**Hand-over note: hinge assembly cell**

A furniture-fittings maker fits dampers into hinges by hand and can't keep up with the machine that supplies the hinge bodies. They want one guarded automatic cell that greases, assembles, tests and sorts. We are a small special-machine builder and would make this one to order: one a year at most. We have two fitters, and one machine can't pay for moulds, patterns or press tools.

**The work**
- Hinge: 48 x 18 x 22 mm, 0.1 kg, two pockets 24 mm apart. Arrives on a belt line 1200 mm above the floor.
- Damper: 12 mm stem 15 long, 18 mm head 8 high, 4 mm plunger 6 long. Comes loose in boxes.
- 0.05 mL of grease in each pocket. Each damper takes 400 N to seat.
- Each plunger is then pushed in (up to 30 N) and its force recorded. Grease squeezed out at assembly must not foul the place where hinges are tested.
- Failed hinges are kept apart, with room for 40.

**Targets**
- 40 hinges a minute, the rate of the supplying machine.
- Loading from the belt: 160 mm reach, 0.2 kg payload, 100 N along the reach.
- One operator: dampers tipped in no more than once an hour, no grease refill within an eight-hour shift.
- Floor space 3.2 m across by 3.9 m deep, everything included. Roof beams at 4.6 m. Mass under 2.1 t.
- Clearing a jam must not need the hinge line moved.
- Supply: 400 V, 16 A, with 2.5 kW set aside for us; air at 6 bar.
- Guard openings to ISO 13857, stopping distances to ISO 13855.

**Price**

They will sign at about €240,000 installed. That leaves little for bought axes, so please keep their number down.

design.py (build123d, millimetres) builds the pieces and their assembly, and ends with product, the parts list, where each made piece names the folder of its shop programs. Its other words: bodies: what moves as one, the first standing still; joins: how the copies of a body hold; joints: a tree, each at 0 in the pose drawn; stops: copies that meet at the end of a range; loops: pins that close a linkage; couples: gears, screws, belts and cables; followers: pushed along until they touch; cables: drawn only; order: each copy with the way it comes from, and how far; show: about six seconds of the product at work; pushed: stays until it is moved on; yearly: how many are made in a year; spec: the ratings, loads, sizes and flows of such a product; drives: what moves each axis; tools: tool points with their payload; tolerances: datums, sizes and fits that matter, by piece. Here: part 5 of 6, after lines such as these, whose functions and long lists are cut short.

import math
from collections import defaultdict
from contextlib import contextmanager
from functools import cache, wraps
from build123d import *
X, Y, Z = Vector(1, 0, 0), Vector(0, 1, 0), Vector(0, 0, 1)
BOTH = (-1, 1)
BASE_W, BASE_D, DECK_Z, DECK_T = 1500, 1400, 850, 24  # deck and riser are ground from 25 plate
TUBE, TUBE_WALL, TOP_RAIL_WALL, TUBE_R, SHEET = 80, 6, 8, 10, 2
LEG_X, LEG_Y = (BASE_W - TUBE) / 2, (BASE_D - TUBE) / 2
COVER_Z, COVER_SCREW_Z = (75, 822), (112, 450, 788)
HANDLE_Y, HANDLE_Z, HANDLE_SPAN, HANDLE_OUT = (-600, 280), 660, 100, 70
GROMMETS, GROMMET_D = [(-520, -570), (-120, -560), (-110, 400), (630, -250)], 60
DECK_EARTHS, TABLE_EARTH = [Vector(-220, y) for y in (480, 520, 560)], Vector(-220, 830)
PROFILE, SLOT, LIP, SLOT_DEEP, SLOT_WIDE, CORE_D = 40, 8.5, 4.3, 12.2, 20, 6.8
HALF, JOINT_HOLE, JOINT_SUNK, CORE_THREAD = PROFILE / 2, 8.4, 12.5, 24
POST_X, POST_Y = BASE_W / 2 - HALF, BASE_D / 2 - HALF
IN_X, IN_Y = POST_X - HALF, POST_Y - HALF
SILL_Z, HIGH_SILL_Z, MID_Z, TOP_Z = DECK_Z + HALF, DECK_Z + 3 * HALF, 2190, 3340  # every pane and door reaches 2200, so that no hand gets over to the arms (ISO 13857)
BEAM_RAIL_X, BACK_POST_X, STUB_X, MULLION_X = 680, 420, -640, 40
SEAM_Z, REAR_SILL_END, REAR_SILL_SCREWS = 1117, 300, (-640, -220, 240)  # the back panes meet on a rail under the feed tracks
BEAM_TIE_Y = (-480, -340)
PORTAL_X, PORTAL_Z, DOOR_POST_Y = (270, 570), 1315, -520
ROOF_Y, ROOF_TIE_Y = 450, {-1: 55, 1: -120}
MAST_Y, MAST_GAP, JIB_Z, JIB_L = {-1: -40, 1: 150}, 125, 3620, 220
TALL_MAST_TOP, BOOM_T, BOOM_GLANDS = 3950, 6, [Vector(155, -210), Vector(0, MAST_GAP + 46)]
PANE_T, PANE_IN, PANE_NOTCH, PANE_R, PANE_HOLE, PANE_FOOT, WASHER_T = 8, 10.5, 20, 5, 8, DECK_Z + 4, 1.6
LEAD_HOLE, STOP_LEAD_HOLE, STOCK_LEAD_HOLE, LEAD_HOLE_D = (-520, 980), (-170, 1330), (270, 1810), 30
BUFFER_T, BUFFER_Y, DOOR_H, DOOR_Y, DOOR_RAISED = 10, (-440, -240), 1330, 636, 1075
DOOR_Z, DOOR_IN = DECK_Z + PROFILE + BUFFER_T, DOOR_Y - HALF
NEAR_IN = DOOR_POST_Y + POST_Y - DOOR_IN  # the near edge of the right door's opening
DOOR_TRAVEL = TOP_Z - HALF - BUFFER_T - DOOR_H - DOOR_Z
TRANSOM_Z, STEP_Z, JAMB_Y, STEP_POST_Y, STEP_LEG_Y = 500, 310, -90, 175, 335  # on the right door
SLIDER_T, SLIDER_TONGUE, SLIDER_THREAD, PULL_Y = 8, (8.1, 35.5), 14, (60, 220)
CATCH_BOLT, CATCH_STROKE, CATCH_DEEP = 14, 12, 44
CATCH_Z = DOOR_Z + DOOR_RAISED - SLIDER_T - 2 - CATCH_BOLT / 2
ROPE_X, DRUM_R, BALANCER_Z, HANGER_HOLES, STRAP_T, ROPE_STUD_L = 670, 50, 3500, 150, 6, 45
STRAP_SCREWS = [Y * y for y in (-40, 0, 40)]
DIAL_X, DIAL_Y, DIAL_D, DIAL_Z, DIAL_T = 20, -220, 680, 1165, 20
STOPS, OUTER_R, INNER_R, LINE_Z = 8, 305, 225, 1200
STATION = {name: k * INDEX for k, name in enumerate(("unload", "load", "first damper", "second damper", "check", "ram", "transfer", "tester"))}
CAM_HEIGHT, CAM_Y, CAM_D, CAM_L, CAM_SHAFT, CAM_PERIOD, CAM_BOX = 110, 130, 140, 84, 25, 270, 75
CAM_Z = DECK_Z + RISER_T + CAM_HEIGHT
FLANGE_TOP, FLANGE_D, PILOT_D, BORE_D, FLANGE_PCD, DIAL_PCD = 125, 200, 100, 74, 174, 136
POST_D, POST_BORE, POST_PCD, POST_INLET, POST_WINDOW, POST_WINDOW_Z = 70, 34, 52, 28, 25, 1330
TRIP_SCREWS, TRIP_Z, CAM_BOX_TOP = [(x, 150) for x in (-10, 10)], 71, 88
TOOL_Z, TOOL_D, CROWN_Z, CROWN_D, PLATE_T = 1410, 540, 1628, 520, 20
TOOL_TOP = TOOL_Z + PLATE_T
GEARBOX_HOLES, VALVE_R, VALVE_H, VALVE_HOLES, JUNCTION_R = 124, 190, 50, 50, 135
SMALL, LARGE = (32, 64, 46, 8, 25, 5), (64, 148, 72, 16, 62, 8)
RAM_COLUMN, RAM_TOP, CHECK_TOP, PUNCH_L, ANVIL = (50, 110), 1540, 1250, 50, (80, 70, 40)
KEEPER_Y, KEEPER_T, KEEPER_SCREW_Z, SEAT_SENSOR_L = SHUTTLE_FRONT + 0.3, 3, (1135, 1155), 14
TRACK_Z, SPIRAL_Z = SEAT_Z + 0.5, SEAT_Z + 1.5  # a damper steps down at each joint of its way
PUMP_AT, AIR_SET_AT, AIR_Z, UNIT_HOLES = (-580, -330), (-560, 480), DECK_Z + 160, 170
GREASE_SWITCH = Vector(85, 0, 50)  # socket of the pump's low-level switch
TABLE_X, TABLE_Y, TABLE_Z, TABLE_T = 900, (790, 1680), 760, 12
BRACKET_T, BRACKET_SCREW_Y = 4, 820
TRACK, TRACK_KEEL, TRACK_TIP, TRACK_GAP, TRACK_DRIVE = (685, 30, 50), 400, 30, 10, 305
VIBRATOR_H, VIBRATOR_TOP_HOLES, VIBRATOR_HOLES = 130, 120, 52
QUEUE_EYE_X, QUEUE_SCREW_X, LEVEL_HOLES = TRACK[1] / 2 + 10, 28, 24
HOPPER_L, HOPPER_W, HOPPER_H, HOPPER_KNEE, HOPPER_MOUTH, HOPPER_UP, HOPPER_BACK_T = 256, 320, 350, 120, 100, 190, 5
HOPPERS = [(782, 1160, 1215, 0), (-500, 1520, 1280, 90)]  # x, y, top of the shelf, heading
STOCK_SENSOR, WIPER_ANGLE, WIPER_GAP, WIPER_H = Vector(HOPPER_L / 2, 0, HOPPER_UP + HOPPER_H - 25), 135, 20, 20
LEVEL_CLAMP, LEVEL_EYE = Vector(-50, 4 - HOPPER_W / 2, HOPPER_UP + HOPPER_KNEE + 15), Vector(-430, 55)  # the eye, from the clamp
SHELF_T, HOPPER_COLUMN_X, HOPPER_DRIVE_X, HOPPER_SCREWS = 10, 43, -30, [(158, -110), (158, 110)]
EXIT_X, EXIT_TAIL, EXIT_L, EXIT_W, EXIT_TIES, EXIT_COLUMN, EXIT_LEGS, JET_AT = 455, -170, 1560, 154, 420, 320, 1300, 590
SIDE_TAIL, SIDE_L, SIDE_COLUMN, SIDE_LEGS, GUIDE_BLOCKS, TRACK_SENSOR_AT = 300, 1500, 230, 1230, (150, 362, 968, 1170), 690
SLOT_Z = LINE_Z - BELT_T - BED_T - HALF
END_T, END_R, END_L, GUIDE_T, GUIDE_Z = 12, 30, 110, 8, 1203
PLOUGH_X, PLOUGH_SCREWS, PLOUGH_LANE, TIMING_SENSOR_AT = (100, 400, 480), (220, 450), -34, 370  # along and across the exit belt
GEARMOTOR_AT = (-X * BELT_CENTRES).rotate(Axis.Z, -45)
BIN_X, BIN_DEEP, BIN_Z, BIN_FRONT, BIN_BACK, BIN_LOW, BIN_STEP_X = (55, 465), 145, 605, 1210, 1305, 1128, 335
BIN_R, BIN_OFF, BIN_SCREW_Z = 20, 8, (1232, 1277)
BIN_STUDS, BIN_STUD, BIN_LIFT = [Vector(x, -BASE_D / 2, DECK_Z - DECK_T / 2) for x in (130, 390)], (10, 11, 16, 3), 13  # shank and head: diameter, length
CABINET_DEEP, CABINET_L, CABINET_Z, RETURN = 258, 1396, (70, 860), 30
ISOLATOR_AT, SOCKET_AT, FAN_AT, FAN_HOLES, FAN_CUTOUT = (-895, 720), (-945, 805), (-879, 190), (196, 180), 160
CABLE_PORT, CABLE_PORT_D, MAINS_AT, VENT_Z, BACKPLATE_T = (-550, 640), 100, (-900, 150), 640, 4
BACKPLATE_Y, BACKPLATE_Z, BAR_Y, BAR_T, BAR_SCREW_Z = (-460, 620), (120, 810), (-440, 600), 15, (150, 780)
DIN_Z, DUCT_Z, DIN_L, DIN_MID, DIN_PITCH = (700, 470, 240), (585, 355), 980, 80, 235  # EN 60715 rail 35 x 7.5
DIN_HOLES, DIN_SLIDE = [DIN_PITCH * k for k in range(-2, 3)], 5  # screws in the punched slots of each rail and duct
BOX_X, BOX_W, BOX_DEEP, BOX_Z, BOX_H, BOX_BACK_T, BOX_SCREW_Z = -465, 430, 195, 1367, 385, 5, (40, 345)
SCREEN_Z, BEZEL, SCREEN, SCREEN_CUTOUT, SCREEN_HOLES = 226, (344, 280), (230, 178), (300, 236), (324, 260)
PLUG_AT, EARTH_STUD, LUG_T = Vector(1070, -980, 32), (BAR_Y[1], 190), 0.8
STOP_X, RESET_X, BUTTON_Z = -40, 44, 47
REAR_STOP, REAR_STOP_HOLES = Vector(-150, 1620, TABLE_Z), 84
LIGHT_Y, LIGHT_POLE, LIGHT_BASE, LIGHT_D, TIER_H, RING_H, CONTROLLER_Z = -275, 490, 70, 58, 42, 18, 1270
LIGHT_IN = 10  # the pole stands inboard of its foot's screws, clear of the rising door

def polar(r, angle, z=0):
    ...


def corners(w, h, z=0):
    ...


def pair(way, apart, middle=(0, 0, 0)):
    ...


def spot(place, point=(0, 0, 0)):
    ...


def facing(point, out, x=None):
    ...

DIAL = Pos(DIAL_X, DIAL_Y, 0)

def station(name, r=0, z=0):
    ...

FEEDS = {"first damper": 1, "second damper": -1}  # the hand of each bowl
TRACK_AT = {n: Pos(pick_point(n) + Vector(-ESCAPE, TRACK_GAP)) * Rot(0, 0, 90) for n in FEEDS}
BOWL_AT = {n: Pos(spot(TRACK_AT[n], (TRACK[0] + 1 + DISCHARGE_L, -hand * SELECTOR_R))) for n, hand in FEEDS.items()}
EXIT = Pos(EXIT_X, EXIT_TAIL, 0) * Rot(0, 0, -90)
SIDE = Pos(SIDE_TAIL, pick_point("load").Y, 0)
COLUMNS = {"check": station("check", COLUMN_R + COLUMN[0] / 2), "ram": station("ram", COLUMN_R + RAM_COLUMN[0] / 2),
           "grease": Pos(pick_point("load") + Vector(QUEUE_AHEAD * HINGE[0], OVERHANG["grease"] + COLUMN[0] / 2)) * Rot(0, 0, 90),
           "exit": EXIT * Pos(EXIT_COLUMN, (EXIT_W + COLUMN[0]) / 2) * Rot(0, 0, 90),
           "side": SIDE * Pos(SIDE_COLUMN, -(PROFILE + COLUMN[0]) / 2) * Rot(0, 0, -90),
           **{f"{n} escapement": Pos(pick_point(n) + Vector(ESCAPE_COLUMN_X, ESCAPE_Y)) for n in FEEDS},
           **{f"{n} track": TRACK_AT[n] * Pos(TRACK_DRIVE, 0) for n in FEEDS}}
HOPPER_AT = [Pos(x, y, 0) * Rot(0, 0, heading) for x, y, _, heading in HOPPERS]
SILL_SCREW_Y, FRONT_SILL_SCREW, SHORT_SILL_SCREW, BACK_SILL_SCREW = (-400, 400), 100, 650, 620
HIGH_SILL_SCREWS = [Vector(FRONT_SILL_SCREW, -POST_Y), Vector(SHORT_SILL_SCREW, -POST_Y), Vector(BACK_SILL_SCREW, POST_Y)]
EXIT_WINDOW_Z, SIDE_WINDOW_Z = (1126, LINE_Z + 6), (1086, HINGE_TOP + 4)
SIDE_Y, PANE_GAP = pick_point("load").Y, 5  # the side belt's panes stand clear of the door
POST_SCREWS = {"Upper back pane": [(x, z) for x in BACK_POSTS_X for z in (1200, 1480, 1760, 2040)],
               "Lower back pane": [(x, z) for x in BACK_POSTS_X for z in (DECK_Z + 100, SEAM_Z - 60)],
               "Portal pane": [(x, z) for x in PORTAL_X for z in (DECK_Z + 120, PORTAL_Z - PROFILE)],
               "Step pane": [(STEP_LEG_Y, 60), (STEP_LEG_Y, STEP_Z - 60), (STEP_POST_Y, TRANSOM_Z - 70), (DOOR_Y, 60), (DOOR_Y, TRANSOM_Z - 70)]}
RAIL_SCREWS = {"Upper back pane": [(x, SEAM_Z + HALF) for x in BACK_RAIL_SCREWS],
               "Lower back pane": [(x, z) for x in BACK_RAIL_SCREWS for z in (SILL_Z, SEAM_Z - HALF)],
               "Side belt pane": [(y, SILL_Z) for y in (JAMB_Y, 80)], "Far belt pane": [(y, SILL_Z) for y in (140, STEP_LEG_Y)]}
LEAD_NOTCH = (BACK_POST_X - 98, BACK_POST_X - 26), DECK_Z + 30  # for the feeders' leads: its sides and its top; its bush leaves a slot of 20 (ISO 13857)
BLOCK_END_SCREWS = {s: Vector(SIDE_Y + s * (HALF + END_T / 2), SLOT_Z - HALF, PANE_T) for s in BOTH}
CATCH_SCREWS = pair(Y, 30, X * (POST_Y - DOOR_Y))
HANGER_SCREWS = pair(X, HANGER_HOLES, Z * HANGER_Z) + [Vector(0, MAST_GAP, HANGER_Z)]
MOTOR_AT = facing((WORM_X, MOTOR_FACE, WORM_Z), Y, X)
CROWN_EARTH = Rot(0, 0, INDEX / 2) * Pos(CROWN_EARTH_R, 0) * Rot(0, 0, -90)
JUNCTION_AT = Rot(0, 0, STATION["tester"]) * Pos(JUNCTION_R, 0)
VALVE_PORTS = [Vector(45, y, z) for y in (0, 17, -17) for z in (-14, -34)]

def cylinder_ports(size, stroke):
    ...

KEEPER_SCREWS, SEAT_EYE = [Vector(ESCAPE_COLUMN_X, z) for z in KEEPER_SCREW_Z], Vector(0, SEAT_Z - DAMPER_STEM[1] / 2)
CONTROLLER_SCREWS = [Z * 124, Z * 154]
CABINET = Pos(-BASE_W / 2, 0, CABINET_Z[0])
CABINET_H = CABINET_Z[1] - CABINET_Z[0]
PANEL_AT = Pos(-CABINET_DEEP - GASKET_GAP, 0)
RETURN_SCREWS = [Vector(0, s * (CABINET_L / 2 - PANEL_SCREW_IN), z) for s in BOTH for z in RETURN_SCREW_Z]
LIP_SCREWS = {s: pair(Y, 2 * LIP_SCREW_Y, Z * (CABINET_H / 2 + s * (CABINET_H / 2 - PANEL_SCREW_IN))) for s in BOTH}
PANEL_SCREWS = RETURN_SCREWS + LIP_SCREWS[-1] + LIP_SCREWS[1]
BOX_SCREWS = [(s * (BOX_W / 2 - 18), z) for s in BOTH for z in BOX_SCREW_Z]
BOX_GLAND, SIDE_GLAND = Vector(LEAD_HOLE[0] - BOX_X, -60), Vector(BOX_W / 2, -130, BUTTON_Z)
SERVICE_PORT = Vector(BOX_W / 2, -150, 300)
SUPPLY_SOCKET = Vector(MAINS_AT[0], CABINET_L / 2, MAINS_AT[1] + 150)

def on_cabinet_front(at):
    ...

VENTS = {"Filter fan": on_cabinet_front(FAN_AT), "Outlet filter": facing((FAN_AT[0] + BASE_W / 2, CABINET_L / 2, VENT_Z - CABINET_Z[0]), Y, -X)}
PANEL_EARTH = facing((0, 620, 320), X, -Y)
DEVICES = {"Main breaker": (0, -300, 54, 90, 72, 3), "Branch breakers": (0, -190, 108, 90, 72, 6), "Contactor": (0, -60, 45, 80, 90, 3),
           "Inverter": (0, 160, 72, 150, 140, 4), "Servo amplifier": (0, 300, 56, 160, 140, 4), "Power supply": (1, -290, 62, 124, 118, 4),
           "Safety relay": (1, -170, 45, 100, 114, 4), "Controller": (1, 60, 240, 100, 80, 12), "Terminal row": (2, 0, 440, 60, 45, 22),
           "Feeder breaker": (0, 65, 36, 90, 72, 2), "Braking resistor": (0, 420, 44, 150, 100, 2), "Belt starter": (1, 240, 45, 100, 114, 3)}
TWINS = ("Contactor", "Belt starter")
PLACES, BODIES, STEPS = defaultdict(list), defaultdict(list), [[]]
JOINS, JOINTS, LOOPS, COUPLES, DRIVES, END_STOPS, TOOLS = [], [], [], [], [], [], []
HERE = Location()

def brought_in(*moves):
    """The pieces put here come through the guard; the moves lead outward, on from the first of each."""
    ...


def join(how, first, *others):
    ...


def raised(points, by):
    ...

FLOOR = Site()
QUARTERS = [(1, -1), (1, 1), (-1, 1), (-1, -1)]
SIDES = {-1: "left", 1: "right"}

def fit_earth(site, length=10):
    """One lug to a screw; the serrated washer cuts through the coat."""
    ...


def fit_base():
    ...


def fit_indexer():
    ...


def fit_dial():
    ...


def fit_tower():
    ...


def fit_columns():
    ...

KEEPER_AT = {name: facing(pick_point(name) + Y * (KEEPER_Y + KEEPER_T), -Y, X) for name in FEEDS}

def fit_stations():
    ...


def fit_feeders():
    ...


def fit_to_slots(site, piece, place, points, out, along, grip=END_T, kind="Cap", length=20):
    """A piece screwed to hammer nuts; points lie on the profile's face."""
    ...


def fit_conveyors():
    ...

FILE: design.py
QUEUE_SENSORS = [Vector(at.position.X + QUEUE_EYE_X, POST_Y, SEAM_Z + PROFILE) for at in TRACK_AT.values()]


def fit_lower_guard():
    FLOOR.put("Left sill", Pos(-POST_X, -IN_Y, SILL_Z))
    with FLOOR.on(Pos(POST_X, 0, SILL_Z)).aside("door post") as sill:
        sill.put("Right sill", Pos(0, -IN_Y))
        sill.put("Door post", Pos(0, DOOR_POST_Y, HALF))
        sill.connect([(0, DOOR_POST_Y)], -Z)
    FLOOR.connect([(s * POST_X, y, SILL_Z) for s in BOTH for y in SILL_SCREW_Y], Z)
    for piece, start, x, s in zip(("Front sill", "Short sill"), (-IN_X, PORTAL_X[1] + HALF), PORTAL_X, (1, -1)):
        with FLOOR.aside(piece.lower()):
            FLOOR.put(piece, Pos(start, -POST_Y, DECK_Z + PROFILE))
            FLOOR.put("Portal post", Pos(x, -POST_Y, DECK_Z) * Rot(0, 0, 90 - 90 * s))
            FLOOR.connect([(x, -POST_Y, z) for z in (SILL_Z, HIGH_SILL_Z)], X * s)
    with FLOOR.aside("back sill"):
        FLOOR.put("Back sill", Pos(BACK_POST_X + HALF, POST_Y, DECK_Z + PROFILE))
        FLOOR.put("Back post", Pos(BACK_POST_X, POST_Y, DECK_Z))
        FLOOR.connect([(BACK_POST_X, POST_Y, z) for z in (SILL_Z, HIGH_SILL_Z)], -X)
        at = Vector(BACK_POST_X - HALF, POST_Y, CONTROLLER_Z)
        fit_to_slots(FLOOR, "Feeder controller", Pos(at), raised(CONTROLLER_SCREWS, at), -X, Z, 6, "Button", 16)
    FLOOR.screw("Button", 8, 80, raised(HIGH_SILL_SCREWS, Z * (HIGH_SILL_Z + HALF - JOINT_SUNK)), Z, JOINT_SUNK)
    FLOOR.put("Portal rail", Pos(PORTAL_X[0] - HALF, -POST_Y, PORTAL_Z))
    FLOOR.connect([(x, -POST_Y, PORTAL_Z) for x in PORTAL_X], Z)
    for sx, sy in QUARTERS:
        at = Vector(sx * POST_X, sy * POST_Y)
        FLOOR.put(f"{'Back' if sy > 0 else 'Front'} {SIDES[sx]} post", Pos(at + Z * DECK_Z), travel=100)
        FLOOR.connect([at + Z * SILL_Z], Y * sy, False)
        if (sx, sy) != (-1, 1):
            FLOOR.connect([at + Z * HIGH_SILL_Z], X * sx, False)
    FLOOR.put("Rear sill", Pos(-IN_X, POST_Y, SILL_Z), Y, 50)
    FLOOR.connect([(x, POST_Y, SILL_Z) for x in REAR_SILL_SCREWS], Z)
    FLOOR.put("Seam rail", Pos(-IN_X, POST_Y, SEAM_Z), Y, 50)
    FLOOR.connect(pair(Z, PROFILE, (-POST_X, POST_Y, SEAM_Z)), -X, False)
    FLOOR.connect(pair(Z, PROFILE, (BACK_POST_X, POST_Y, SEAM_Z)), X)
    for at in QUEUE_SENSORS:
        fit_to_slots(FLOOR, "Queue sensor", Pos(at), [at + X * QUEUE_SCREW_X], Z, X, 6, "Button", 16)
    join("rests", FLOOR.put("Front pane", facing((0, PANE_T / 2 - POST_Y, 0), -Y, X), travel=2450), "Front sill-1", "Short sill-1")  # on the floor of their slots
    with FLOOR.aside("front rail", travel=1250):
        FLOOR.put("Front rail", Pos(-IN_X, -POST_Y, MID_Z))
        FLOOR.put("Mullion", Pos(MULLION_X, -POST_Y, MID_Z + HALF))
        FLOOR.connect([(MULLION_X, -POST_Y, MID_Z)], -Z)
    FLOOR.put("Back rail", Pos(BACK_POST_X + HALF, POST_Y, MID_Z), Y)
    FLOOR.put("Back stub", Pos(-IN_X, POST_Y, MID_Z), X)
    FLOOR.connect([(BACK_POST_X, POST_Y, MID_Z)], -X)
    FLOOR.put_all("Beam rail", [Pos(s * BEAM_RAIL_X, -IN_Y, MID_Z - HALF) for s in BOTH], travel=100)
    for s in BOTH:
        FLOOR.connect(pair(Y, 2 * POST_Y, (s * POST_X, 0, MID_Z)), X * s, False)
        FLOOR.connect(pair(X, 2 * BEAM_RAIL_X, (0, s * POST_Y, MID_Z)), Y * s)
        at = Vector(s * BEAM_RAIL_X, MAST_Y[s], MID_Z + HALF)
        fit_to_slots(FLOOR, "Door switch", Pos(at), [at + Y * 45], Z, Y)


def fit_pane(site, piece, side=1, way=None, travel=30, bush=None, gap=0):
    """In the pane's own frame; its screws go in from the side given, through spacers if it has a gap to the profiles."""
    out, points = Z * side, []
    for screws, along in ((POST_SCREWS, Y), (RAIL_SCREWS, X)):
        row = raised(screws.get(piece, ()), Z * PANE_T * (side < 0))
        site.nuts(raised(row, out * -gap), out, along)
        points += row
    if gap:
        site.put_all("Pane spacer", [facing(p, -out) for p in points], out)
    if bush:
        with site.aside(piece.lower(), way, travel):
            copy = site.put(piece)
            site.put(bush, way=-Y)
    else:
        copy = site.put(piece, HERE, way or out, travel)
    site.put_all("Pane washer", [facing(p + out * PANE_T, out) for p in points], out)
    site.screw("Button", 6, 20 + gap, raised(points, out * (PANE_T + WASHER_T)), out, 45)
    return copy


def fit_fixed_panes():
    fit_pane(FLOOR.on(facing(Y * (PANE_T - IN_Y), -Y, X)), "Portal pane", -1, way=-X, travel=230)
    notch = FLOOR.on(facing(X * (IN_X - PANE_GAP - PANE_T), X, Y))
    for s, piece in zip(BOTH, ("Side belt pane", "Far belt pane")):
        with brought_in(Z * 60, Y * s * 230, X * 200):
            fit_pane(notch, piece, -1, X * s, 60, gap=PANE_GAP)
    notch.screw("Button", 5, 16, BLOCK_END_SCREWS.values(), Z)
    back = FLOOR.on(facing(Y * (BASE_D / 2 + PANE_T), -Y, X))
    fit_pane(back, "Lower back pane", -1, way=-Z, travel=12, bush="Notch grommet")
    join("press", fit_pane(back, "Upper back pane", -1, way=Y, travel=130), back.put("Pane grommet", facing(STOCK_LEAD_HOLE, -Z), -Z, 30))
    back.put("Air inlet", facing((AIR_SET_AT[0], AIR_Z), -Z), -Z, 24)
    with brought_in(X * -110, Y * -100):
        back.put("Inlet nut", Pos(AIR_SET_AT[0], AIR_Z, PANE_T), travel=30)
    join("press", "Front pane-1", *FLOOR.put_all("Pane grommet", [facing((x, PANE_T / 2 - POST_Y, z), Y) for x, z in (LEAD_HOLE, STOP_LEAD_HOLE)], Y, 30))
    join("rests", FLOOR.put("Corner pane", facing(X * (POST_X - PANE_T / 2), X, Y), travel=2450), "Right sill-1")  # in the slots of both posts


def door_at(side):
    return Pos(side * POST_X, 0, DOOR_Z + DOOR_RAISED * (side > 0))


def fit_door(side):
    name, lifted, number = f"{SIDES[side]} door", DOOR_RAISED * (side > 0), 1 + (side > 0)
    span, upright, near = [-lifted, DOOR_TRAVEL - lifted], facing((-PANE_T / 2, 0, 0), X, Y), NEAR_IN if side > 0 else -DOOR_IN
    rests = FLOOR.put_all("Door buffer", [Pos(side * POST_X, y, DECK_Z + PROFILE) for y in BUFFER_Y])
    join("glue", f"{SIDES[side].capitalize()} sill-1", *rests)
    door = FLOOR.on(door_at(side)).joint(name, "slide", (0, DOOR_Y + 30, DOOR_H / 2), Z, span, holds_by=[f"Balancer case-{number}", f"Balancer drum-{number}"],
                                         **({"after": {"right catch": CATCH_STROKE}} if lifted else {}))
    with door.aside(name, travel=2450):
        if side < 0:
            bottom = door.put("Left door rail", Pos(0, near, HALF))
            join("rests", door.put("Left door pane", upright), bottom)
            stiles = {s: ("Door stile", (HALF,)) for s in BOTH}
        else:
            door.put("Step rail", Pos(0, STEP_POST_Y + HALF, STEP_Z))
            door.put("Step leg", Pos(0, STEP_LEG_Y), -Z)
            door.connect([(0, STEP_LEG_Y, STEP_Z)], Z)
            door.put("Step post", Pos(0, STEP_POST_Y, STEP_Z - HALF), -Y)
            door.connect([(0, STEP_POST_Y, STEP_Z)], -Y)
            transom = door.put("Door transom", Pos(0, near, TRANSOM_Z))
            door.put("Door jamb", Pos(0, JAMB_Y), -Z)
            door.connect([(0, y, TRANSOM_Z) for y in (JAMB_Y, STEP_POST_Y)], Z)
            bottom = door.put("Short door rail", Pos(0, near, HALF), -Y)
            door.connect([(0, JAMB_Y, HALF)], Y)
            join("rests", door.put("Lower door pane", upright, -Y, 550), bottom)
            join("rests", door.put("Upper door pane", upright), transom)
            stiles = {-1: ("Near door stile", (HALF, TRANSOM_Z)), 1: ("Far door stile", (STEP_Z, TRANSOM_Z))}
        top = door.put(f"{name.capitalize()} rail", Pos(0, near, DOOR_H - HALF))
        for s, (piece, rails) in stiles.items():
            stile = door.on(Rot(0, 0, 90 - 90 * s) * Pos(0, DOOR_Y if s > 0 else HALF - near))
            stile.put(piece, way=Y)
            stile.connect([Z * z for z in (*rails, DOOR_H - HALF)], Y)
            for z, out in ((0, -Z), (DOOR_H, Z)):
                stile.put("Door slider", facing(Z * z, out, X * out.Z), out)
                stile.screw("Sunk", 8, 20, [Z * z + out * SLIDER_T], out)
        bumpers = door.put_all("Door buffer", [Pos(0, y, DOOR_H) for y in BUFFER_Y])
        join("glue", top, *bumpers)
        strap = Vector(0, MAST_Y[side], DOOR_H)
        fit_to_slots(door, "Rope strap", Pos(strap) * Rot(0, 0, 90 - 90 * side), raised(STRAP_SCREWS, strap), Z, Y, STRAP_T, "Button", 16)
        rope_end = strap + X * (side * (ROPE_X - POST_X))
        door.put("Jam nut", Pos(rope_end + Z * STRAP_T))
        door.put("Rope stud", Pos(rope_end))
        if side > 0:
            fit_pane(door.on(facing(X * HALF, X, Y)), "Step pane")
        for y in PULL_Y:
            pull = Vector(side * HALF, y, TRANSOM_Z if side > 0 else HALF)
            fit_to_slots(door, "Door pull", facing(pull, X * side, -Y * side), [pull], X * side, Y, 6, "Button", 16)
    END_STOPS.append({"joint": name, "at": span[0], "between": [bottom, rests[0]]})
    END_STOPS.append({"joint": name, "at": span[1], "between": [bumpers[0], f"Top {SIDES[side]} rail-1"]})


def fit_catch(side):
    """The right bolt is out under its raised door; the left one rests on its shut door's stile."""
    catch, held_in = FLOOR.on(facing((side * IN_X, DOOR_Y, CATCH_Z), X * -side, Y)), CATCH_STROKE * (side < 0)
    bolt = catch.joint(f"{SIDES[side]} catch", "slide", Z * 10, Z, [-held_in, CATCH_STROKE - held_in], **({"after": {"left door": DOOR_RAISED}} if held_in else {}))
    catch.nuts(CATCH_SCREWS, Z, Y)
    with brought_in(X * side * -100, Y * -100, Z * 400):
        catch.step([catch.copy("Door catch"), bolt.copy("Catch bolt", Pos(0, 0, held_in))])
        catch.screw("Cap", 6, 20, raised(CATCH_SCREWS, Z * END_T), Z)


BOOM_AT = Pos(POST_X, MAST_Y[1], TALL_MAST_TOP)


def fit_roof():
    spine = MULLION_X + HALF
    with FLOOR.on(Pos(0, 0, TOP_Z)).aside("roof") as roof:
        roof.put("Roof spine", Pos(spine, -IN_Y))
        for s, x in zip(BOTH, (-IN_X, spine + HALF)):
            roof.put(f"{SIDES[s].capitalize()} roof tie", Pos(x, ROOF_TIE_Y[s]))
            roof.connect([(spine, ROOF_TIE_Y[s])], X * -s)
        for piece, y, out in (("Top front rail", -POST_Y, -Y), ("Roof cross rail", ROOF_Y, Y)):
            roof.put(piece, Pos(-IN_X, y), out)
            roof.connect([(spine, y)], out)
        for s in BOTH:
            roof.put(f"Top {SIDES[s]} rail", Pos(s * POST_X, -IN_Y), X * s)
            roof.connect([(s * POST_X, y) for y in (ROOF_Y, ROOF_TIE_Y[s])], X * s)
        for k, (sx, sy) in enumerate(QUARTERS):
            cube = roof.on(Pos(sx * POST_X, sy * POST_Y))
            cube.put("Corner cube", Rot(0, 0, 90 * k - 90))
            for out in [Y * sy] + [X * sx] * (sy < 0):
                cube.screw("Button", 8, 25, [out * (8 - HALF)], out)
        for s in BOTH:
            fit_balancer(s)
        boom = FLOOR.on(BOOM_AT)
        boom.put("Cable boom")
        boom.screw("Button", 8, 25, [(0, y, BOOM_T) for y in (0, MAST_GAP)], Z)
        for p in BOOM_GLANDS:
            fit_through_panel(boom.on(Pos(p + Z * BOOM_T)), "Gland", "Gland nut", BOOM_T)
    roof.screw("Button", 8, 25, [(sx * POST_X, sy * POST_Y, 8 - HALF) for sx, sy in QUARTERS[1:]], Z)
    roof.connect([(MULLION_X, -POST_Y), (POST_X, DOOR_POST_Y)], Z)


def fit_balancer(s):
    for k, piece in enumerate(("Mast", "Stub mast") if s < 0 else ("Tall mast", "Tall mast")):
        upright = FLOOR.on(Pos(s * POST_X, MAST_Y[s] + k * MAST_GAP) * Rot(0, 0, 90 - 90 * s))
        upright.put(piece, Pos(0, 0, TOP_Z + HALF))
        upright.connect([Z * TOP_Z], -Z)
        jib = upright.put("Jib", Pos(-HALF, 0, JIB_Z) * Rot(0, 0, 180), -X)
        join("press", jib, upright.put("Profile cap", facing((-HALF - JIB_L, 0, JIB_Z), -X, Y), -X))
        upright.connect([Z * JIB_Z], X)
    case = FLOOR.on(Pos(s * (ROPE_X - DRUM_R), MAST_Y[s], BALANCER_Z))
    drum = case.joint(f"{SIDES[s]} drum", "hinge", (0, 0, 0), Y * -s)
    case.nuts(HANGER_SCREWS, -Z, X)
    case.step([case.copy("Balancer case"), drum.copy("Balancer drum", facing(Y * -20, Y))], -Z)
    case.screw("Button", 6, 16, raised(HANGER_SCREWS, Z * -6), -Z)


PANEL_X = -BASE_W / 2 - SHEET - BAR_T - BACKPLATE_T
EARTH_AT = facing((PANEL_X, *EARTH_STUD), -X, -Y)
BOX_AT = Pos(BOX_X, -BASE_D / 2 - BOX_BACK_T, BOX_Z)


def fit_through_panel(site, front, behind, panel=SHEET):
    site.put(front, travel=30)
    site.put(behind, Pos(0, 0, -panel), -Z)


def fit_cabinet():
    with FLOOR.on(CABINET).aside("cabinet", -X) as cabinet:  # MIG stitch welds
        shell = cabinet.put("Cabinet shell")
        join("press", shell, *cabinet.put_all("Clinch nut", [facing(p - X * (CABINET_DEEP - SHEET), X) for p in RETURN_SCREWS], X))
        for vent in map(cabinet.on, VENTS.values()):
            join("press", shell, *vent.put_all("Clinch nut", [facing(p, -Z) for p in corners(*FAN_HOLES, -SHEET)], -Z))
        join("weld", shell, *cabinet.put_all("Backplate bar", [Pos(-SHEET, y, BACKPLATE_Z[0] - CABINET_Z[0]) for y in BAR_Y], -X, 300))
        for s in BOTH:
            lid = cabinet.put("Cabinet lid", Pos(0, 0, (CABINET_H - SHEET) * (s > 0)), Z * s)
            lip = cabinet.put("Cabinet lip", facing((-CABINET_DEEP, 0, (CABINET_H + s * (CABINET_H - RETURN - SHEET)) / 2), X, Y), -X)
            join("weld", lid, shell, lip)
            join("press", lip, *cabinet.put_all("Clinch nut", [facing(p - X * (CABINET_DEEP - SHEET), X) for p in LIP_SCREWS[s]], X))
    FLOOR.screw("Button", 6, 12, [(-BASE_W / 2 - SHEET, s * LEG_Y, z) for s in BOTH for z in COVER_SCREW_Z], -X)
    join("press", shell, FLOOR.put("Cabinet grommet", facing((-BASE_W / 2 - SHEET, *CABLE_PORT), -X), -X))
    FLOOR.put("Backplate", facing(X * PANEL_X, X, Y), -X, 300)
    FLOOR.screw("Button", 6, 12, [(PANEL_X, y, z) for y in BAR_Y for z in BAR_SCREW_Z], -X)
    fit_earth(FLOOR.on(EARTH_AT), 16)
    rails = FLOOR.put_all("Din rail", [facing((PANEL_X, DIN_MID, z), -X, Y) for z in DIN_Z], -X, 300)
    FLOOR.put_all("Wiring duct", [facing((PANEL_X, DIN_MID, z), -X, Y) for z in DUCT_Z], -X, 300)
    FLOOR.screw("Button", 4, 8, [(PANEL_X - 1, DIN_MID + y, z) for z in DIN_Z + DUCT_Z for y in DIN_HOLES], -X)
    for piece, (rail, y, width, *_) in DEVICES.items():
        places = [facing((PANEL_X - 7.5, y + k * (width + 10), DIN_Z[rail]), -X, Y) for k in range(1 + (piece in TWINS))]
        for device in FLOOR.put_all(piece, places, -X, 300):
            join("snap", device, rails[rail])
    fit_through_panel(cabinet.on(on_cabinet_front(ISOLATOR_AT)), "Isolator handle", "Isolator switch")
    fit_through_panel(cabinet.on(on_cabinet_front(SOCKET_AT)), "Service socket", "Socket terminals")
    fit_through_panel(FLOOR.on(facing((MAINS_AT[0], CABINET_L / 2, MAINS_AT[1]), Y)), "Gland", "Gland nut")
    for piece, at in VENTS.items():
        cabinet.on(at).put(piece, travel=80)
        cabinet.on(at).screw("Button", 4, 12, corners(*FAN_HOLES, 8), Z)
    fit_through_panel(FLOOR.on(facing(SUPPLY_SOCKET, Y)), "Supply socket", "Small gland nut")


def fit_cabinet_panel():
    with FLOOR.on(CABINET * PANEL_AT).aside("cabinet panel", -X) as panel:
        leaf, stud = panel.put("Cabinet panel"), panel.on(PANEL_EARTH)
        join("press", leaf, stud.put("Earth stud", Pos(0, 0, -SHEET), -Z))
        for k, piece in enumerate(("Lock washer", "Earth lug", "Earth nut")):
            stud.put(piece, Pos(0, 0, k * LUG_T))
        join("glue", leaf, panel.put("Cabinet gasket", facing(Z * (CABINET_H / 2), X, Y), X))
    panel.screw("Button", 4, 12, raised(PANEL_SCREWS, X * -SHEET), -X)


def fit_screen_box():
    screws = [Vector(-POST_X, -BASE_D / 2, BOX_Z + z) for z in BOX_SCREW_Z]
    FLOOR.nuts(screws, -Y, Z)
    with FLOOR.on(BOX_AT).aside("screen box", -Y) as box:
        shell = box.put("Screen box")
        join("press", shell, *box.put_all("Clinch nut", [facing((x, -SHEET, z), -Y) for x, z in BOX_SCREWS], -Y))
        join("weld", shell, box.put("Screen box floor", way=-Z), box.put("Screen box roof", Pos(0, 0, BOX_H - SHEET)))  # MIG corner welds
        fit_through_panel(box.on(facing(SERVICE_PORT, X)), "Service port", "Panel nut")
        front = box.on(facing(Y * -BOX_DEEP, -Y, X))
        screen = front.on(Pos(0, SCREEN_Z))
        join("glue", *screen.step([screen.copy("Touch panel"), screen.copy("Touch screen", Pos(0, 0, 6))], Z, 80))  # bonded by its maker
        screen.screw("Button", 4, 8, corners(*SCREEN_HOLES, -SHEET), -Z)
        stop = front.on(Pos(STOP_X, BUTTON_Z))
        stop.put("Stop disc")
        stop.put("Stop button", Pos(0, 0, 1))
        stop.put("Stop contacts", Pos(0, 0, -SHEET), -Z, 20)
        fit_through_panel(front.on(Pos(RESET_X, BUTTON_Z)), "Reset button", "Reset contact")
        fit_through_panel(box.on(facing(BOX_GLAND, -Z)), "Gland", "Gland nut")
        fit_through_panel(box.on(facing(SIDE_GLAND, X)), "Small gland", "Small gland nut")
        box.put("Screen box back", facing(Y * BOX_BACK_T, -Y, X), Y)
        box.screw("Button", 4, 10, [(x, BOX_BACK_T, z) for x, z in BOX_SCREWS], Y)
    FLOOR.screw("Button", 6, 16, raised(screws, Y * -BOX_BACK_T), -Y)


def fit_outside():
    join("press", "Front right post-1", FLOOR.put("Profile cap", Pos(POST_X, -POST_Y, MID_Z + HALF)))
    foot = Vector(-BEAM_RAIL_X, LIGHT_Y, MID_Z + HALF)
    FLOOR.nuts(pair(Y, 90, foot), Z, Y)
    pole = foot + X * LIGHT_IN
    light = [FLOOR.copy("Light pole", Pos(pole))]
    for k in range(3):
        tier = pole + Z * (LIGHT_POLE + LIGHT_BASE + k * (TIER_H + RING_H))
        light += [FLOOR.copy("Light tier", Pos(tier)), FLOOR.copy("Light ring", Pos(tier + Z * TIER_H))]
    FLOOR.step(light)
    FLOOR.screw("Button", 6, 16, pair(Y, 90, foot + Z * 6), Z)
    ties = [FLOOR.copy("Beam tie", Pos(-BEAM_RAIL_X, y, MID_Z - HALF)) for y in BEAM_TIE_Y]
    STEPS[-1].append({"put": ties, "in_place": "tied"})
    join("tie", "Beam rail-1", *ties)
    for s in BOTH:
        out = BASE_D / 2 + SHEET
        FLOOR.put("Long cover", facing((0, s * BASE_D / 2, 0), Y * s, X * -s), Y * s)
        FLOOR.screw("Button", 6, 12, [(x * LEG_X, s * out, z) for x in BOTH for z in (COVER_SCREW_Z if s < 0 else COVER_SCREW_Z[:-1])], Y * s)
    for s in BOTH:
        FLOOR.put("Stand bracket", Pos(s * LEG_X, 0, TABLE_Z), X * s, 230)
    FLOOR.screw("Button", 6, 16, pair(X, 2 * LEG_X, (0, out + BRACKET_T, COVER_SCREW_Z[-1])), Y)
    clamps = pair(X, 2 * LEG_X, (0, BRACKET_SCREW_Y, TABLE_Z + BRACKET_T))
    for p in clamps:
        FLOOR.put("Large washer", Pos(p), travel=20)
        FLOOR.screw("Button", 8, 20, [p + Z * 3], Z)
    FLOOR.put("Mains plug", facing(PLUG_AT, -Y))
    with FLOOR.on(facing(X * (BASE_W / 2), X, Y)).aside("side cover") as cover:
        cover.put("Side cover")
        cover.put_all("Cover handle", [Pos(y, HANDLE_Z, SHEET) for y in HANDLE_Y])
        cover.screw("Button", 6, 12, [p for y in HANDLE_Y for p in pair(Y, HANDLE_SPAN, (y, HANDLE_Z))], -Z)
    cover.screw("Button", 6, 12, [(s * LEG_Y, z, SHEET) for s in BOTH for z in COVER_SCREW_Z], Z)
    screws = [Vector(PORTAL_X[0], -BASE_D / 2, z) for z in BIN_SCREW_Z]
    FLOOR.nuts(screws, -Y, Z)
    FLOOR.put_all("Bin stud", [facing(p, -Y) for p in BIN_STUDS], -Y)
    FLOOR.screw("Button", 6, 25, raised(BIN_STUDS, Y * -(BIN_STUD[1] + BIN_STUD[3])), -Y)
    with FLOOR.on(Pos(0, -BASE_D / 2 - BIN_OFF - SHEET, BIN_Z)).aside("bin", path=[Z * BIN_LIFT, Y * -60]) as tote:  # TIG corner welds
        back = tote.put("Bin back", facing(Y * SHEET, -Y, X))
        wall = tote.put("Bin wall", way=-Y)
        join("weld", back, wall, tote.put("Bin hanger", facing((PORTAL_X[0], SHEET + BIN_OFF, 0), -Y, X), Y))
        join("weld", tote.put("Bin floor", way=-Z), wall, back)
        join("glue", back, *tote.put_all("Bin buffer", [facing((p.X, SHEET, 30), Y) for p in BIN_STUDS], Y))
    FLOOR.put_all("Knob screw", [facing(p - Y * (BIN_OFF + SHEET), -Y) for p in screws], -Y, 25)


for fit in (fit_base, fit_indexer, fit_columns, fit_dial, fit_tower, fit_conveyors, fit_stations, fit_feeders, fit_lower_guard, fit_fixed_panes):
    fit()
for door_side in SIDES:
    fit_door(door_side)
    fit_catch(door_side)
for fit in (fit_roof, fit_cabinet, fit_cabinet_panel, fit_screen_box, fit_outside):
    fit()


# ---------------------------------------------------------------- cables and hoses

CABLES, HOLE_USERS = [], defaultdict(int)
POWER, SIGNAL, SENSOR, AIR, EARTH, WHITE = "black rubber", "#55565a plastic", "#d8d040 plastic", "#2a6fd0 plastic", "#8ab82c plastic", "#d0d4c4 plastic"
OVER_DECK = DECK_Z + 50


def cable(d, finish, *route, bend=4):
    """A cable along corner points, rounded to bend diameters; a name in the route is the body that carries the points after it."""
    body, knots = "base", []
    for item in route:
        if isinstance(item, str):
            body = item
        else:
            knots.append((body, Vector(item)))
    legs = [b[1] - a[1] for a, b in zip(knots, knots[1:])]
    ways = [leg.normalized() for leg in legs]
    slopes = [0] + [math.tan(math.radians(a.get_angle(b) / 2)) for a, b in zip(ways, ways[1:])] + [0]
    through = [[*knots[0], ways[0]]]
    for k, (body, corner) in enumerate(knots[1:-1], 1):
        radius = min(bend * d, *(legs[n].length / (slopes[n] + slopes[n + 1] + 1e-6) for n in (k - 1, k)))
        for way, side in ((ways[k - 1], -1), (ways[k], 1)):
            point = corner + way * (side * radius * slopes[k])
            if min((point - through[-1][1]).length, (point - knots[-1][1]).length) > 1:
                through.append([body, point, way])
    CABLES.append({"d": d, "finish": finish, "through": through + [[*knots[-1], ways[-1]]]})


def local(at, *points):
    return [spot(at, p) for p in points]


def terminal(device, pole, side, copy=0, out=40):
    """A device's upper (1) or lower (-1) terminal, and a point in front of it."""
    rail, y, width, height, deep, poles = DEVICES[device]
    at = Vector(PANEL_X - 7.5 - deep + 20, y + copy * (width + 10) + width * ((pole + 0.5) / poles - 0.5), DIN_Z[rail] + side * (height / 2 - 10))
    return [at, Vector(min(at.X, PANEL_X - 60) - out, at.Y, at.Z)]


def jumper(d, finish, start, end, duct=None):
    """Between two terminals: by a wiring duct, or straight across in front of the devices."""
    if duct is None:
        x = PANEL_X - 165 - 8 * (len(CABLES) % 5)
        (a, b), level = (Vector(x, p[0].Y, p[0].Z) for p in (start, end)), (start[0].Z + end[0].Z) / 2
        knees = [(x, a.Y, level), (x, b.Y, level)] if min(abs(a.Y - b.Y), abs(a.Z - level)) > 8 * d else []
        return cable(d, finish, start[0], a, *knees, b, end[0])
    x, z = PANEL_X - 10 - 8 * (len(CABLES) % 4), DUCT_Z[duct] + 9 * (len(CABLES) % 3 - 1)
    cable(d, finish, *start, (start[1].X, start[1].Y, z), (x, start[1].Y, z), (x, end[1].Y, z), (end[1].X, end[1].Y, z), *end[::-1])


def seat_in(hole, r, count):
    """The next free place in a hole that cables share."""
    HOLE_USERS[hole] += 1
    return polar(r, 360 * HOLE_USERS[hole] / count)


def from_cabinet(to, start=None):
    """From the next field terminal through the cabinet's port, to a point below the deck."""
    seat = seat_in("port", 36, 20)
    start = start or terminal("Terminal row", HOLE_USERS["port"] - 1, -1)
    x, y, z = PANEL_X - 175 - 10 * (HOLE_USERS["port"] % 5), CABLE_PORT[0] + seat.X, CABLE_PORT[1] + seat.Y
    lane = min(start[0].Z - 90, DUCT_Z[0] - 80) - 12 * (HOLE_USERS["port"] % 3)
    return [start[0], (x, start[0].Y, start[0].Z), (x, start[0].Y, lane), (x, y, lane), (x, y, z), (TUBE - LEG_X, y, z), (to.X, to.Y, z)]


def in_grommet(number):
    return Vector(GROMMETS[number]) + seat_in(number, 19, (8, 8, 8, 9)[number])


def from_lug(at):
    return local(at * Pos(0, 0, LUG_T + 3), (18, 0), (60, 0))


def to_deck(grommet, z=OVER_DECK):
    at = in_grommet(grommet)
    return [*from_cabinet(at), at + Z * z]


def wire_cabinet():
    isolator, socket = (Vector(x, SHEET + deep - CABINET_L / 2, z) for (x, z), deep in ((ISOLATOR_AT, 64), (SOCKET_AT, 45)))
    fan = Vector(FAN_AT[0] - FAN_CUTOUT / 2 + 3, 60 - CABINET_L / 2, FAN_AT[1])
    for d, start, end in ((8, terminal("Terminal row", 20, 1), isolator - Z * 20), (8, terminal("Main breaker", 1, 1), isolator + Z * 20),
                          (6, terminal("Branch breakers", 0, -1), socket), (4, terminal("Power supply", 0, -1), fan)):
        x = PANEL_X - 220
        cable(d, POWER, start[0], (x, start[0].Y, start[0].Z), *[(x, start[0].Y, end.Z)] * (abs(end.Z - start[0].Z) > 8 * d), (x, end.Y + 130, end.Z), end + Y * 40, end)
    jumper(8, POWER, terminal("Main breaker", 1, -1), terminal("Branch breakers", 0, 1))
    jumper(8, POWER, terminal("Branch breakers", 4, -1), terminal("Contactor", 1, 1))
    jumper(8, POWER, terminal("Contactor", 1, -1), terminal("Contactor", 1, 1, 1))
    jumper(6, POWER, terminal("Contactor", 0, -1, 1), terminal("Feeder breaker", 0, 1))
    jumper(6, POWER, terminal("Feeder breaker", 0, -1), terminal("Terminal row", 12, 1))
    jumper(6, POWER, terminal("Inverter", 2, -1), terminal("Braking resistor", 0, -1), 0)
    for k, to in enumerate((7, 10)):
        jumper(5, POWER, terminal("Feeder breaker", 1, -1), terminal("Belt starter", 0, 1, k), 0)
        jumper(4, AIR, terminal("Controller", 9 + k, 1), terminal("Belt starter", 2, 1, k), 0)
        jumper(5, POWER, terminal("Belt starter", 0, -1, k), terminal("Terminal row", to, 1), 1)
    start, end = terminal("Controller", 11, -1, out=90), SUPPLY_SOCKET - Y * 15
    cable(5, SIGNAL, *start, (start[1].X, start[1].Y, end.Z), end - Y * 80, end)
    jumper(6, POWER, terminal("Contactor", 1, -1, 1), terminal("Inverter", 0, -1), 0)
    jumper(6, POWER, terminal("Contactor", 2, -1, 1), terminal("Servo amplifier", 0, -1), 0)
    jumper(6, POWER, terminal("Branch breakers", 2, -1), terminal("Power supply", 1, 1), 0)
    for pole, (device, to) in enumerate((("Safety relay", 0), ("Controller", 0)), 1):
        jumper(4, AIR, terminal("Power supply", pole, -1), terminal(device, to, -1), 1)
    for device, pole, to in (("Power supply", 3, 0), ("Safety relay", 3, 6), ("Controller", 8, 9), ("Controller", 10, 13)):
        jumper(5, AIR, terminal(device, pole, -1), terminal("Terminal row", to, 1), 1)
    for k, device in enumerate(("Inverter", "Servo amplifier")):
        jumper(4, AIR, terminal("Safety relay", k, 1), terminal("Contactor", 0, 1, k))
        jumper(4, AIR, terminal("Safety relay", 2 + k, 1), terminal(device, 0, 1))  # safe torque off
        jumper(5, SIGNAL, terminal("Controller", k, 1), terminal(device, 1, -1), 0)
    jumper(4, AIR, terminal("Safety relay", 2, -1), terminal("Servo amplifier", 2, 1))  # quick stop
    cable(5, EARTH, *terminal("Terminal row", 21, -1), *local(EARTH_AT * Pos(0, 0, LUG_T + 3), (60, 0, 96), (60, 0), (18, 0)))
    panel, start = from_lug(CABINET * PANEL_AT * PANEL_EARTH), terminal("Terminal row", 20, -1)
    cable(5, EARTH, *start, (start[1].X - 30, 600, start[1].Z), panel[1] + Vector(90, 40, 140), panel[1] + Vector(20, -10, 140), *panel[::-1], bend=8)

    top, post, gland = TOP_Z + HALF + 12, Vector(-POST_X - 40, POST_Y + 40), Vector(MAINS_AT[0], CABINET_L / 2, MAINS_AT[1])
    mains, mast, lane = Vector(PANEL_X - 22, DEVICES["Terminal row"][2] / 2, DIN_Z[2]), MAST_Y[1] + BOOM_GLANDS[1].Y, ROOF_Y + 34
    cable(20, POWER, PLUG_AT, PLUG_AT + Y * 120, (1005, -330, 4), (950, -190, 420), (910, -60, 1100), (905, -60, 2400),
          *local(BOOM_AT, BOOM_GLANDS[0] - Z * 200, *raised(BOOM_GLANDS, Z * 200)),
          (POST_X, mast, top + 10), (POST_X - 10, lane + 10, top + 4), (POST_X - 300, lane, TOP_Z + HALF), (300 - POST_X, lane, TOP_Z + HALF), (100 - POST_X, lane, top + 2),
          (post.X, lane + 10, top + 10), post + Z * (top - 40), post + Z * 1000, gland + Y * 200, gland - Y * 140, mains + Y * 130, mains, bend=6)


def wire_guard():
    inside = BOX_AT.position + Y * (SHEET - BOX_DEEP)
    stop, reset = (inside + Vector(x, 45, BUTTON_Z) for x in (STOP_X, RESET_X))
    for d, dx in ((11, -5), (9, 6)):  # 24 V and Ethernet
        y, end = BOX_AT.position.Y + BOX_GLAND.Y, inside + Vector(BOX_GLAND.X + dx, 53, SCREEN_Z)
        cable(d, WHITE, *from_cabinet(Vector(end.X, GROMMETS[0][1])), (end.X, GROMMETS[0][1], LEAD_HOLE[1]), (end.X, y, LEAD_HOLE[1]), (end.X, y, end.Z), end)
    (x, z), gland = STOP_LEAD_HOLE, spot(BOX_AT, SIDE_GLAND)
    coil = raised([(0, 15, -90), (110, 10, -90), (110, 0, 10), (-10, 0, 25)], Vector(x, gland.Y, z))
    cable(7, POWER, *to_deck(0), (x, 50 - POST_Y, OVER_DECK), (x, 50 - POST_Y, z), (x, gland.Y + 15, z), *coil, gland + X * 40, gland - X * 60,
          stop + Vector(60, 30), stop + Y * 30, stop, bend=7)
    cable(4, SIGNAL, *raised([stop, stop + Y * 25, reset + Y * 25, reset], Z * 14))
    port, panel = spot(BOX_AT, SERVICE_PORT - X * 14), inside + Vector(100, 53, SERVICE_PORT.Z)
    cable(5, SIGNAL, port, port - X * 30, port + Vector(-30, 60), panel + Y * 50, panel)
    for s, grommet, lane, y in ((-1, 0, 0, LIGHT_Y + 25), (-1, 0, 1, MAST_Y[-1]), (1, 3, 0, MAST_Y[1])):  # stack light, door switches
        x, corner, z = s * (BEAM_RAIL_X - HALF - 3), 5 + 6 * lane - IN_Y, MID_Z - 10 * lane
        end = Vector(s * (BEAM_RAIL_X - (12 if y == MAST_Y[s] else 18 + LIGHT_IN)), y, MID_Z + HALF + 3)
        cable(5, SIGNAL, *to_deck(grommet), (s * (IN_X - 6), corner, OVER_DECK), (s * (IN_X - 6), corner, MID_Z - 140), (x, corner, MID_Z - 75), (x, corner, z),
              (x, y - 90, z), end - X * (s * 28), end)

def wire_conveyors():
    low, edge, motor_z = EXIT_WINDOW_Z[0] + 6, EXIT_W / 2, SLOT_Z - GEARMOTOR_AT.Y
    ends = ((8, POWER, 35, [(EXIT_LEGS + 40, 35, low), (EXIT_L - 180, -30, motor_z), (EXIT_L + GEARMOTOR_AT.X - 35, -30, motor_z)]),
            (5, WHITE, 48, [(JET_AT + 40, 48, low), (JET_AT + 110, edge + 10, low), (JET_AT + 240, edge + 3, SLOT_Z - 8), (EXIT_LEGS - PROFILE - 13, edge + 3, SLOT_Z - 8)]),
            (5, SIGNAL, 58, [(JET_AT - 40, 58, low), (JET_AT, edge + 6, low), (JET_AT, edge + 6, SLOT_Z - 14)]),
            (4, POWER, 24, [(TIMING_SENSOR_AT, 24, low), (TIMING_SENSOR_AT, 24, low - 30), (TIMING_SENSOR_AT, edge + 6, low - 30), (TIMING_SENSOR_AT, edge + 6, SLOT_Z - 12)]))
    for d, finish, y, end in ends:  # belt motor, counting sensor, reject valve, timing sensor
        cable(d, finish, *to_deck(3, low), *local(EXIT, (200, y, low), *end))
    motor_z -= HALF
    under = SIDE_WINDOW_Z[0] + 6
    cable(8, POWER, *to_deck(3, 1000), *local(SIDE, (350, -4, under), (470, -4, under), (560, -80, motor_z), (SIDE_L + GEARMOTOR_AT.X - 35, -80, motor_z)))
    cable(5, POWER, *to_deck(3, 980), *local(SIDE, (340, -14, under), (470, -14, under), (580, -30, 1010), (TRACK_SENSOR_AT, -26, 1050),
                                             (TRACK_SENSOR_AT, -26, SLOT_Z - HALF - 42)), bend=8)


def wire_feeders():
    def socket(k, z, y=IN_Y - 12):
        at = Vector(BACK_POST_X - HALF - 18 - 14 * k, y, CONTROLLER_Z - 111)
        return [at, Vector(at.X, at.Y, z)]

    signals = IN_Y - 35
    cable(9, POWER, *to_deck(2), *socket(6, OVER_DECK)[::-1])
    cable(6, SIGNAL, *to_deck(2), *socket(6, OVER_DECK, signals)[::-1])  # bus
    on_table = TABLE_Z + 4
    notch = Vector(LEAD_NOTCH[0][0] + 9, BASE_D / 2, OVER_DECK - 30)
    cable(6, POWER, *to_deck(2), notch - Y * 130, notch + Y * 40, (REAR_STOP.X, TABLE_Y[0] + 50, on_table), REAR_STOP + Vector(0, -140, 4), *raised([(0, -80, 15), (0, -34, 15)], REAR_STOP))
    for k, name in enumerate(FEEDS):
        coil = spot(TRACK_AT[name], (TRACK_DRIVE - 10, -18, TRACK_Z - TRACK[2] - VIBRATOR_H + 50))
        cable(7, POWER, *socket(4 + k, OVER_DECK - 20 - 10 * k), (coil.X + 60, IN_Y - 12, OVER_DECK - 20 - 10 * k), coil + X * 60, coil)
        start, base = socket(2 + k, OVER_DECK - 30), spot(BOWL_AT[name], polar(180, -45, TABLE_Z + 80))
        cable(7, POWER, *start, start[1] + Y * (110 + 10 * k), base + polar(60, -45), base)
        eye, wall = QUEUE_SENSORS[k] + Vector(7, -12, 12), Vector(BACK_POST_X - HALF - 116, signals, SEAM_Z + PROFILE + 12 + 12 * k)
        low = [(eye.X, IN_Y - 20, SEAM_Z - 100), (wall.X - 60, signals, SEAM_Z - 100), wall - X * 60] if k else [(eye.X, signals, eye.Z)]
        cable(4, SIGNAL, eye, *[eye - Y * 28] * k, *low, wall)
        seat, z = spot(KEEPER_AT[name], SEAT_EYE - Z * SEAT_SENSOR_L), OVER_DECK + 10 + 10 * k
        cable(3, SIGNAL, *socket(4 + k, z, signals), (seat.X + 40, signals, z), (seat.X + 40, seat.Y + 70, z), (seat.X, seat.Y + 30, z), seat + Y * 30, seat)
    for k, (at, (_, _, z, _), way) in enumerate(zip(HOPPER_AT, HOPPERS, ([], [(440, 1000, on_table), (440, 1420, on_table)]))):
        x, clamp = HOPPER_DRIVE_X - 10, LEVEL_CLAMP + Vector(0, -13, z - 34)
        for d, finish, start, end in ((7, POWER, socket(k, OVER_DECK - 30), [(x, -150, on_table), (x, -150, z + 50), (x, -18, z + 50)]),
                                      (5, SENSOR, socket(k, PANE_FOOT + 8, signals), [(clamp.X, clamp.Y, on_table), clamp])):  # vibrator, level sensor
            cable(d, finish, *start, (start[1].X, TABLE_Y[0] - 40, start[1].Z), (start[1].X, TABLE_Y[0] + 30, on_table), *raised(way, X * 4 * d), *local(at, *end))
    top, rim = Vector(BACK_POST_X - HALF - 100, POST_Y, CONTROLLER_Z + 111), HOPPER_UP + HOPPER_H + 16
    right, left = (at * Pos(0, 0, hopper[2]) for at, hopper in zip(HOPPER_AT, HOPPERS))
    out, clamp = [STOCK_SENSOR + Vector(-10, 0, 10), (STOCK_SENSOR.X - 10, 0, rim)], LEVEL_CLAMP + Vector(0, -13, 10)
    cable(6, SENSOR, *local(right, *out, (15, clamp.Y, rim), clamp + Z * 30, clamp))  # on by the level sensor's lead
    hole = Vector(STOCK_LEAD_HOLE[0], BASE_D / 2, STOCK_LEAD_HOLE[1])
    cable(6, SENSOR, *local(left, *out, (60, -190, rim)), hole + Y * 70, hole - Y * 60, top + Vector(40, -30, 280), top + Z * 70, top, bend=9)


def island(name):
    return station(name, VALVE_R, CROWN_Z)


def from_island(name, port, out=40):
    """A valve's port, or (from 6 on) a sensor socket under the ports."""
    at = VALVE_PORTS[port] if port < 6 else Vector(36, VALVE_PORTS[2 * (port - 6)].Y, -45)
    return local(island(name), at, at + X * out)


def cylinder_lines(at, size, stroke):
    """Two hoses and the switches' lead: diameter, finish, and the last two points."""
    ends = cylinder_ports(size, stroke) + [Vector(size[0] / 2 + 2, 0, size[2] + stroke - 6)]
    hose = 4 if size == SMALL else 6
    return [(d, finish, local(at, (p.X, p.Y, ends[0].Z + 34), p)) for p, (d, finish) in zip(ends, ((hose, AIR), (hose, POWER), (3, SENSOR)))]


def pipe_tower():
    junction, centre = DIAL * JUNCTION_AT * Pos(0, 0, TOOL_TOP), Vector(DIAL_X, DIAL_Y)
    motor, dwell = spot(DIAL * Pos(0, CAM_Y, CAM_Z) * MOTOR_AT, (-108, 0, 80)), spot(DIAL, (CAM_BOX + 40, CAM_Y, CAM_Z + 55))
    rise = Vector(GROMMETS[2])
    cable(10, POWER, *from_cabinet(rise, terminal("Inverter", 3, -1)), rise + Z * OVER_DECK, (motor.X - 60, 300, motor.Z), (motor.X - 60, motor.Y, motor.Z), motor)
    cable(5, SIGNAL, *to_deck(3, dwell.Z), dwell + X * 60, dwell)
    trip = spot(DIAL, (0, FLANGE_D / 2 + 38, CAM_Z + CAM_BOX_TOP + TRIP_Z))
    cable(4, SIGNAL, trip, trip + Y * 30, (dwell.X - 15, trip.Y + 30, trip.Z), dwell + Vector(-15, 0, 50), dwell + Vector(-15, 0, 20))
    plug = spot(DIAL, (95, -132, CROWN_Z + PLATE_T + 195))
    cable(8, POWER, *from_cabinet(centre + Vector(4.5, 2), terminal("Servo amplifier", 3, -1)),
          *local(DIAL, (4.5, 6, POST_WINDOW_Z + 3), (4.5, -70, POST_WINDOW_Z + 1), polar(280, 335, POST_WINDOW_Z), polar(280, 335, 1690)), plug + X * 50, plug, bend=3.2)

    outlet, down = Vector(*AIR_SET_AT, AIR_Z) - Y * 70, [in_grommet(2) for _ in range(2)]
    cable(8, AIR, outlet, outlet - Y * 56, outlet + Vector(340, -56), down[0] + Z * outlet.Z, down[0] + Z * 700,
          *local(DIAL, (-4.5, 1, 700), (-4.5, 6, POST_WINDOW_Z + 3), (-4.5, -90, POST_WINDOW_Z + 1), polar(300, 297, POST_WINDOW_Z), polar(300, 300, TOOL_TOP + 15)),
          *local(junction, (60, -22, 15), (25, -22, 15)), bend=3.2)
    cable(12, AIR, (AIR_SET_AT[0], BASE_D / 2 + PANE_T - 22, AIR_Z), outlet + Y * 140)
    up, under = Vector(GROMMETS[3]), EXIT_WINDOW_Z[0] + 6
    cable(8, AIR, outlet + X * 16, outlet + Vector(16, -42), outlet + Vector(320, -42), down[1] + Z * outlet.Z, down[1] + Z * 713, up + Z * 713, up + Z * 1080,
          *local(EXIT, (200, 66, under), (JET_AT - 60, 66, under), (JET_AT + 10, 170, 1090), (JET_AT + 10, 170, LINE_Z), (JET_AT + 10, EXIT_W / 2 + 34, LINE_Z)), bend=6)
    pump = Pos(*PUMP_AT, DECK_Z)
    cable(8, AIR, outlet - X * 20, *local(pump, (0, 120, 160), (0, 120, 620), (0, 60, 620)))
    valve = outlet + Vector(17, 110, 55)
    cable(5, SIGNAL, *to_deck(2, OVER_DECK + 30), (valve.X + 60, valve.Y, OVER_DECK + 30), valve + X * 60, valve)
    switch, lane = spot(pump, GREASE_SWITCH), valve.X + 90
    cable(4, SIGNAL, switch, (lane, switch.Y, switch.Z), (lane, valve.Y, switch.Z), *raised([(lane, valve.Y, valve.Z), valve], Z * 10))  # on by the air set's lead

    up, row = Vector(GROMMETS[1]), Vector(PANEL_X - 22, -DEVICES["Terminal row"][2] / 2, DIN_Z[2])
    cable(20, "#4c4a44 plastic", row, row - Y * 120, (PANEL_X - 110, CABLE_PORT[0], row.Z), (PANEL_X - 110, *CABLE_PORT), up + Z * CABLE_PORT[1], up + Z * 760, up + Z * 1000,
          (-140, -530, 1800), (77, -480, 1910), (290, -440, 1800), *local(junction, (200, 22, 15), (25, 22, 15)), bend=10)
    names = list(STATION)
    neighbours = list(zip(names[-1:] + names, names))
    # the bus goes round from island to island; so does the air, but for the ram's island, which its regulator feeds
    for d, finish, z, y, spans in ((8, AIR, -14, 8, [span for span in neighbours if "ram" not in span]), (5, SIGNAL, -36, -8, neighbours[:-1])):
        cable(d, finish, *local(junction, (-12, y, 30), (-12, y, CROWN_Z - TOOL_TOP + z)), spot(island("tester"), (-36, y, z)))
        for a, b in spans:
            cable(d, finish, *local(island(a), (-10, 27, z), (-10, 60, z)), *local(island(b), (-10, -60, z), (-10, -27, z)), bend=12)
    regulator = COLUMNS["ram"] * Pos(0, 0, RAM_TOP + 30)
    cable(10, SENSOR, *from_island("tester", 5, 110), (140, -625, 1360), (-60, -605, 1400), *local(regulator, (0, 70), (0, 27)), bend=16)
    cable(6, AIR, *local(regulator, (0, -27), (0, -60), (-70, -60, 30)), *local(island("ram"), (-10, -60, -14), (-10, -27, -14)))


def bond_frames():
    """Protective earth from the cabinet to the deck, and on to the tower and the feeder table."""
    feed, tower, table = (from_lug(Pos(p + Z * DECK_Z)) for p in DECK_EARTHS)
    cable(5, EARTH, *to_deck(2), *feed[::-1])
    down, crown = in_grommet(2), from_lug(DIAL * Pos(0, 0, CROWN_Z + PLATE_T) * CROWN_EARTH)
    cable(5, EARTH, *tower, down + Z * OVER_DECK, down + Z * 688, *local(DIAL, (0, -6, 688), (0, -1, POST_WINDOW_Z - 5), (0, -60, POST_WINDOW_Z - 5),
          polar(280, 339, POST_WINDOW_Z - 8), polar(280, 339, 1670)), *crown[::-1], bend=3)
    end = from_lug(Pos(TABLE_EARTH + Z * TABLE_Z))
    notch = Vector(LEAD_NOTCH[0][0] + 9, BASE_D / 2, PANE_FOOT + 8)
    cable(5, EARTH, *table, (table[1].X + 40, IN_Y - 6, notch.Z), notch - Y * 46, notch + Y * 40, (notch.X - 60, end[1].Y, end[1].Z + 4), *end[::-1])
